Subject: Ceiling runner for data halls

Hello,

We fit out data centres. Above the racks we hang a grid of ceiling runners that carries cable trays, busways and pipes, and the ceiling tiles too. We want a runner of the slotted strut type, with one continuous slot along the top for our hangers and one along the bottom for services. Tiles must rest along both sides.

Both slots must take the M6 to M12 channel nuts we already stock, to BS 6946 and MFMA-4 for 41 mm strut. That means a 22.2 mm mouth, lip edges turned in about 7 mm, and an outside 41.3 mm wide and 41.3 mm deep for each slot. The nut is 20 mm wide and needs 35.5 mm inside to make its quarter turn. Our hangers, splice plates and brackets are flat plates bolted to these nuts, and we can choose how many nuts each one uses.

Our hangers are 1.2 m apart. Most runners cross three or more, but a few short ones hang from two. Midway between hangers we may hang 7 kN from one fitting. It must leave no permanent bend and sag no more than 4 mm. A single drop rod on one nut may carry 1.8 kN. Tiles add up to 300 N per metre on each side and need at least 12 mm to rest on.

The runner may be at most 80 mm wide and 95 mm high. A 6 m length must stay under 45 kg, so that two people can lift it. It works indoors, between -20 and 60 °C, and should be light grey.

We use about 30,000 m a year, cut to order up to 6 m. For planning, count that as 100,000 pieces of 300 mm. Runners butt end to end under a splice plate, so the ends must be square.

This is a commodity, and the price per metre decides who gets the order.

Regards,
Purchasing, ceiling systems

# The design

**What the runner has to survive**

The large load is 7 kN at mid-span with hangers 1.2 m apart. On two hangers the moment is 7,000 × 1.2 / 4 = 2,100 N·m. Tiles on both sides add 600 × 1.2² / 8 = 108 N·m, which makes about 2.21 kN·m. On three hangers, with one span loaded, it is 13/64 × 7,000 × 1.2 plus 3/32 × 600 × 1.2², or about 1.79 kN·m.

The load enters through channel nuts, so the lips, walls and slot floors must carry it locally before the beam can carry it lengthwise. I aim for a rating of 7,780 N, about a tenth above the request. On four nuts that is 1,945 N each, so I set 2,000 N as the most for any nut. This also covers the 1.8 kN drop rod.

**Two slots facing opposite ways**

The nuts fix each slot at 41.3 x 41.3 mm. What remains open is how to join an upward slot to a downward one.

One aluminium extrusion could hold both slots and the ledges, with no welding. With a third of steel's stiffness, a section like the one I arrive at below would sag about 6 mm against the 4 mm allowed. It would need half as much stiffness again from extra metal, and there is room for that. But I expect some 3 kg/m of aluminium to cost more than twice that mass of strip steel, and price decides this order.

A single steel strip with one shared web would save a thickness. But four walls branch from that web, and a strip cannot branch without being folded double.

So I take two identical lipped channels in S355MC steel, web to web. One set of rolls makes both, and the pair is 82.6 mm high.

**Ledges that also work as a flange**

The plain pair has a second moment of area of about 36.3 cm⁴ and a section modulus of 8.8 cm³. On two hangers it would see 2,208 / 8.8 = 251 MPa, which the channels' 355 MPa yield allows. But it would sag 7,000 × 1,200³ / (48 × 210,000 × 363,000) = 3.3 mm in bending alone, which leaves little of the 4 mm for the webs to flex. The tiles need ledges anyway, so I put that steel where it also helps the beam.

One option is a 15 x 15 x 3 mm angle on each lower wall. Its upright leg takes 3 mm of the ledge and leaves exactly 12 mm. It uses about an eighth more steel than a 24 x 3 mm flat, yet its centroid lies only 36.5 mm from the web joint. A flat under the lip lies at 42.8 mm.

I choose the flat. Its inner edge is flush with the mouth, 11.1 mm from the centre line, and its outer edge is at 35.1 mm. The wall is at 20.65 mm, so the ledge is 14.45 mm wide.

With both strips the second moment rises to about 58 cm⁴. The neutral axis drops 7.6 mm below the web joint, so the top of the upper lips is the furthest fibre, at 48.9 mm. The section modulus there is 11.9 cm³. Three hangers then give about 151 MPa, and two hangers 1.2 m apart give 186 MPa.

The price is 3 mm between the lower lips and the face a bracket bolts to, so bolts in the lower slot must be 3 mm longer.

**The lip and the web**

A nut at 2 kN puts 1 kN on each lip edge, 7.05 mm from the middle of the wall. With nuts at least 50 mm apart, I let 50 mm of lip share the load. In a 2.5 mm wall that gives 1,000 × 7.05 / (50 × 2.5² / 6) = 135 MPa. A 1.5 mm wall, with its slightly longer lever, would see about 430 MPa and yield. The nut's turn sets the upper limit: 35.5 mm inside 41.3 mm allows 2.9 mm. I settle on 2.5 mm, which leaves 36.3 mm inside.

The web is the harder place. The lower walls pull down on its edges while the joint holds it along the centre. Each side carries 3,890 N on a lever of 15.4 mm, from the wall to the rim of an 8 mm weld spot. Shared over 300 mm of web, that is 3,890 × 15.4 / (300 × 2.5² / 6) = 192 MPa. If less length shares the load, the stress is higher. Over only the 200 mm that four nuts take up, it would be 288 MPa, and S235 would first yield near 6.4 kN.

The upper web has a worse case. With both spans fully loaded, a middle hanger pulls 2 × 5.9 = 11.8 kN through six nuts, and the same sum over their 300 mm gives 291 MPa, also past the 235 MPa of S235. The sum is cautious, since the upper walls bring part of that load straight to the lips, but only a pull test can settle both webs. I can't send S235 to that test with sums past its yield, so both channels are in S355MC, whose 355 MPa lies above the 288 and the 291. The coil costs more and springs back further in the rolls.

**Joining without blocking a slot**

Spot welds suit the webs, because an electrode reaches in through each mouth and nothing stands proud. I use one row on the centre line, with 8 mm nuggets at 50 mm pitch. The greatest shear, beside a middle hanger at the full rating, is 5.9 kN. It gives 87 N/mm along the web joint, or 4.4 kN a spot, which is 87 MPa on the nugget. The hung load also pulls the channels apart, at 7,780 / 4 = 1.9 kN a spot over the fitting's 200 mm. I have no sum for both together, so the pull test must prove the spots as well as the webs.

The strips are awkward. The lip's two bends have an outside radius of 4.5 mm and leave a flat only 0.55 mm wide for the strip to sit on, so it would rock. But the same bends form a groove on each side. A 25 mm MIG stitch every 125 mm fills the outer groove flush with the wall, so no bead lifts a tile. A 6 mm tack opposite each stitch, in the inner groove and clear of the mouth, keeps the strip square. Each stitch carries 3.2 kN, or 92 MPa on a 1.4 mm throat.

**Making 60,000 m of channel**

Each channel has six bends, and its hooks turn back into the slot, which is slow and awkward on a press brake. At 60,000 m a year roll forming pays for its rolls. It asks for one thickness and a symmetric section, and I give it an inside radius of 2 mm, 0.8 of the wall. The channels are cut off in line to the ordered length.

The strips are edge-rolled flat, sawn to length, with R0.5 long edges that hold the coat.

Galvanised coil would save a coating step, but welding burns the zinc away exactly at the joints. I coat the finished weldment instead: phosphate, then 80 µm of light grey polyester powder. The cut ends are covered too. The coat narrows the mouth by 0.16 mm, and a 20 mm nut still has 2 mm to spare.

No bought fittings belong to the runner, since the customer stocks the nuts and plates.

**Order of work**

The lower channel goes against an end stop and the upper one is clamped to it, web to web. The spots are made through both mouths. Both strips are then clamped in one plane against the same stop, with spacers in the lower mouth. The inner tacks come first, then the outer stitches, left and right in turn. The beam is straightened, brushed free of burr and spatter, and coated. Last, a nut is run along both slots.

**Check against the brief**

No runner is released until the design has passed the pull test.

- Nuts in both slots: met as drawn. After coating the mouth is 22.0 mm for the 20 mm nut, and the inside 36.1 mm for its 35.5 mm turn. The rolling tolerance has to fit in that 0.6 mm, so the channel's drawing must hold the bare inside to 35.7 mm or more.
- 7 kN on three or more hangers at 1.2 m: to be tested. Bending is 151 MPa on three hangers and about 158 MPa on four with both outer spans loaded, but the web across its width is the doubtful place, above all at a middle hanger, where the sum gives 291 MPa. With both spans fully loaded, bending there is (3/16 × 7,780 × 1.2 + 108) / 11.9 = 156 MPa at the upper lips. The upper web reaches 10.1 mm from the neutral axis, so bending adds up to 156 × 10.1 / 48.9 = 32 MPa, and 323 / 355 is 0.91 of yield. The pull test must therefore also load both spans beside a middle hanger fully. The fitting needs four nuts and an end hanger three. A middle hanger needs six when both its spans are fully loaded.
- 7 kN on two hangers at 1.2 m: to be tested. At the full 7,780 N bending is (7,780 × 1.2 / 4 + 108) / 11.9 = 205 MPa at the upper lips, or 0.58 of the channels' yield. The strips are in S235, and their underside, 44.3 - 7.6 = 36.7 mm from the neutral axis, sees 205 × 36.7 / 48.9 = 154 MPa, or 0.66 of yield. The loaded web lies within 7.6 mm of that axis, so bending adds at most 205 × 7.6 / 48.9 = 32 MPa to its 288, and 320 MPa is still under 355. That margin is thin, so the pull test includes the full 7,780 N on two hangers 1.2 m apart.
- Sag of 4 mm: to be tested. Bending alone gives 7,000 × 1,200³ / (48 × 210,000 × 580,000) = 2.1 mm on two hangers. With the webs flexing I estimate under 3 mm.
- 1.8 kN on one nut: to be tested. Under 2 kN the lips see 135 MPa of their 355, and the web over the same 50 mm sees 1,000 × 15.4 / (50 × 2.5² / 6) = 296 MPa. Tightening the nut adds to the lips' share, so both go into the same pull test with the nuts at full torque. Nuts stay 25 mm from an end.
- Tiles: met, with a 14.45 mm ledge for the 12 mm needed. Even with the load at its tip and only the 25 mm at each stitch resisting, the strip sees 300 × 0.125 × 14.45 / (25 × 3² / 6) = 14 MPa of its 235 at the wall line.
- Width and height: met, at 70.2 and 85.6 mm where 80 and 95 mm are allowed.
- Mass: met. 813 mm² of steel is 6.4 kg/m, or 38 kg for 6 m, under the 45 kg limit.
- Square ends: to be gauged on first samples.
- Indoor service and colour: the colour is met, and the coat's adhesion from -20 to 60 °C is to be tested. The webs stay bare where they touch. Whether damp rusts them there is open until a humidity test on coated samples; if it does, they need a weld-through primer.
- Volume and lengths up to 6 m: the cut-off gives any length, but the volume isn't shown. A year's 30,000 m takes 600,000 spots, 480,000 stitches and as many tacks, so the number of welding stations has to be worked out.
- Price: not costed. Coil, rolling, welding and coating have to be priced per metre before we offer.

design.py (build123d, millimetres) builds the pieces and their assembly, and ends with product, the parts list, where each made piece names the folder of its shop programs. Its other words: bodies: what moves as one, the first standing still; joins: how the copies of a body hold; order: each copy with the way it comes from, and how far; stands: false if it is held, hung or bolted down; mounted: what a wall, door or bench holds; carries: the load of its use; yearly: how many are made in a year; spec: the ratings, loads, sizes and flows of such a product.

FILE: design.py
"""Flanged back-to-back strut channel: two lipped channels web to web, on two flange strips."""
from build123d import *


LENGTH = 300

# Channel: 41 x 41 strut to BS 6946 / MFMA-4; mouth and lips take channel nuts M6 to M12
WIDTH = 41.3
HEIGHT = 41.3
WALL = 2.5
MOUTH = 22.2
LIP_DEPTH = 7.1
BEND_R = 2

# Flange strip: a ledge for ceiling tiles, its inner edge flush with the lower mouth
STRIP_W = 24
STRIP_T = 3
STRIP_EDGE_R = 0.5  # the rolled long edges

OUTSIDE_R = BEND_R + WALL
WEB_Z = STRIP_T + HEIGHT
STRIP_X = (MOUTH + STRIP_W) / 2

CHANNEL_STEEL = "steel S355MC"  # the webs' local bending would pass the yield of S235
STRIP_STEEL = "mild steel S235"
FINISH = "#b9b9b5 paint"  # light grey polyester powder over phosphate
POWDER_UM = 80

# Welds
SPOT_D = 8
SPOT_PITCH = 50
STITCH_L = 25
STITCH_PITCH = 125
TACK_L = 6

# Static rating: fittings and hangers are plates, bolted tight to a row of M12 channel nuts
HUNG_LOAD = 7780
TILE_LOAD = 100  # N, on each ledge
NUT_LOAD = 2000  # N at most on one nut, in either slot
NUT_PITCH = 50  # at least, and half of it from an end
FITTING_NUTS = 4  # under the full load
HANGERS = 2  # at least
HANGER_NUTS = 3  # at least, on each hanger; more where its share would pass NUT_LOAD
HANGER_PITCH = 1220  # at most under the full load, on a runner over three hangers or more
SINGLE_SPAN = 1200  # at most under the full load, on two hangers only


def make_channel():
    """Lipped channel along y, the back of its web on z = 0, its mouth up."""
    with BuildPart() as channel:
        with BuildSketch(Plane.XZ):
            with BuildLine():
                # Half the section, outside and inside: web, wall, lip, hook
                outside, inside = [
                    FilletPolyline(
                        (0, inset),
                        (WIDTH / 2 - inset, inset),
                        (WIDTH / 2 - inset, HEIGHT - inset),
                        (MOUTH / 2 + inset, HEIGHT - inset),
                        (MOUTH / 2 + inset, HEIGHT - LIP_DEPTH),
                        radius=OUTSIDE_R - inset,
                    )
                    for inset in (0, WALL)
                ]
                Line(outside @ 0, inside @ 0)
                Line(outside @ 1, inside @ 1)
            make_face()
            mirror(about=Plane.YZ)
        extrude(amount=LENGTH / 2, both=True)
    return channel.part


def make_flange_strip():
    """Flat strip along y, its underside on z = 0."""
    with BuildPart() as strip:
        with BuildSketch(Plane.XZ):
            RectangleRounded(STRIP_W, STRIP_T, STRIP_EDGE_R, align=(Align.CENTER, Align.MIN))
        extrude(amount=LENGTH / 2, both=True)
    return strip.part


if __name__ == "__main__":
    channel = make_channel()
    flange_strip = make_flange_strip()
    assembly = Compound(children=[
        Location((0, 0, WEB_Z), (0, 180, 0)) * channel,  # Channel-1
        Location((0, 0, WEB_Z)) * channel,  # Channel-2
        Location((-STRIP_X, 0, 0)) * flange_strip,  # Flange strip-1
        Location((STRIP_X, 0, 0)) * flange_strip,  # Flange strip-2
    ])

product = {
    "name": "Flanged back-to-back strut channel",
    "yearly": 100000,  # 30,000 m, cut to order up to 6 m and counted in this length
    "pieces": {
        "Channel": {"folder": "channel", "material": CHANNEL_STEEL, "finish": FINISH},
        "Flange strip": {"folder": "flange_strip", "material": STRIP_STEEL, "finish": FINISH},
    },
    "bodies": {"beam": ["Channel-1", "Channel-2", "Flange strip-1", "Flange strip-2"]},
    "joins": [  # nuggets and filler metal are not drawn
        # One row of spot welds on the centre line of the webs, an electrode through each mouth
        ["Channel-2", "Channel-1", "weld"],
        # MIG: tacks in the inner groove, clear of the mouth, keep each strip square; opposite each tack
        # a flare-bevel stitch fills the outer groove flush with the wall, left and right in turn
        ["Flange strip-1", "Channel-1", "weld"],
        ["Flange strip-2", "Channel-1", "weld"],
    ],
    # All four pieces lie against one end stop. The jig clamps both strips in one plane, against spacers
    # in the mouth. The welded beam is straightened, brushed free of burr and spatter, and then coated.
    "order": [
        {"put": ["Channel-1"]},
        {"put": ["Channel-2"], "from": [0, 0, 1], "travel": 30},
        {"put": ["Flange strip-1", "Flange strip-2"], "from": [0, 0, -1], "travel": 30},
    ],
    # In use the beam hangs by its upper slot, and carries services and tiles below
    "stands": False,
    "mounted": ["Channel-2"],  # held only by the hangers' nuts under its lips
    "carries": [
        {"on": ["Channel-1"], "newtons": HUNG_LOAD},  # enters at the lips, shared by the fitting's nuts
        {"on": ["Flange strip-1"], "newtons": TILE_LOAD},
        {"on": ["Flange strip-2"], "newtons": TILE_LOAD},
    ],
    "spec": {
        "size": [MOUTH + 2 * STRIP_W, LENGTH, WEB_Z + HEIGHT],
        "grams": 1900,
        "celsius": [-20, 60],
        "mates": [["Channel-1", "strut"], ["Channel-2", "strut"]],
        "loads": [
            {"on": "Channel-1", "newtons": HUNG_LOAD, "way": [0, 0, -1],
             "fitting_nuts": FITTING_NUTS, "newtons_a_nut": NUT_LOAD, "nut_pitch": NUT_PITCH,
             "hangers": HANGERS, "hanger_nuts": HANGER_NUTS,
             "hanger_pitch": HANGER_PITCH, "single_span": SINGLE_SPAN},
            # Or one drop rod on one nut: each hook bears half
            {"on": "Channel-1", "newtons": NUT_LOAD / 2, "way": [0, 0, -1],
             "at": [(MOUTH + WALL) / 2, 0, STRIP_T + LIP_DEPTH]},
        ],
        "welds": {"spot": SPOT_D, "spot_pitch": SPOT_PITCH,
                  "stitch": STITCH_L, "stitch_pitch": STITCH_PITCH, "tack": TACK_L},
    },
}
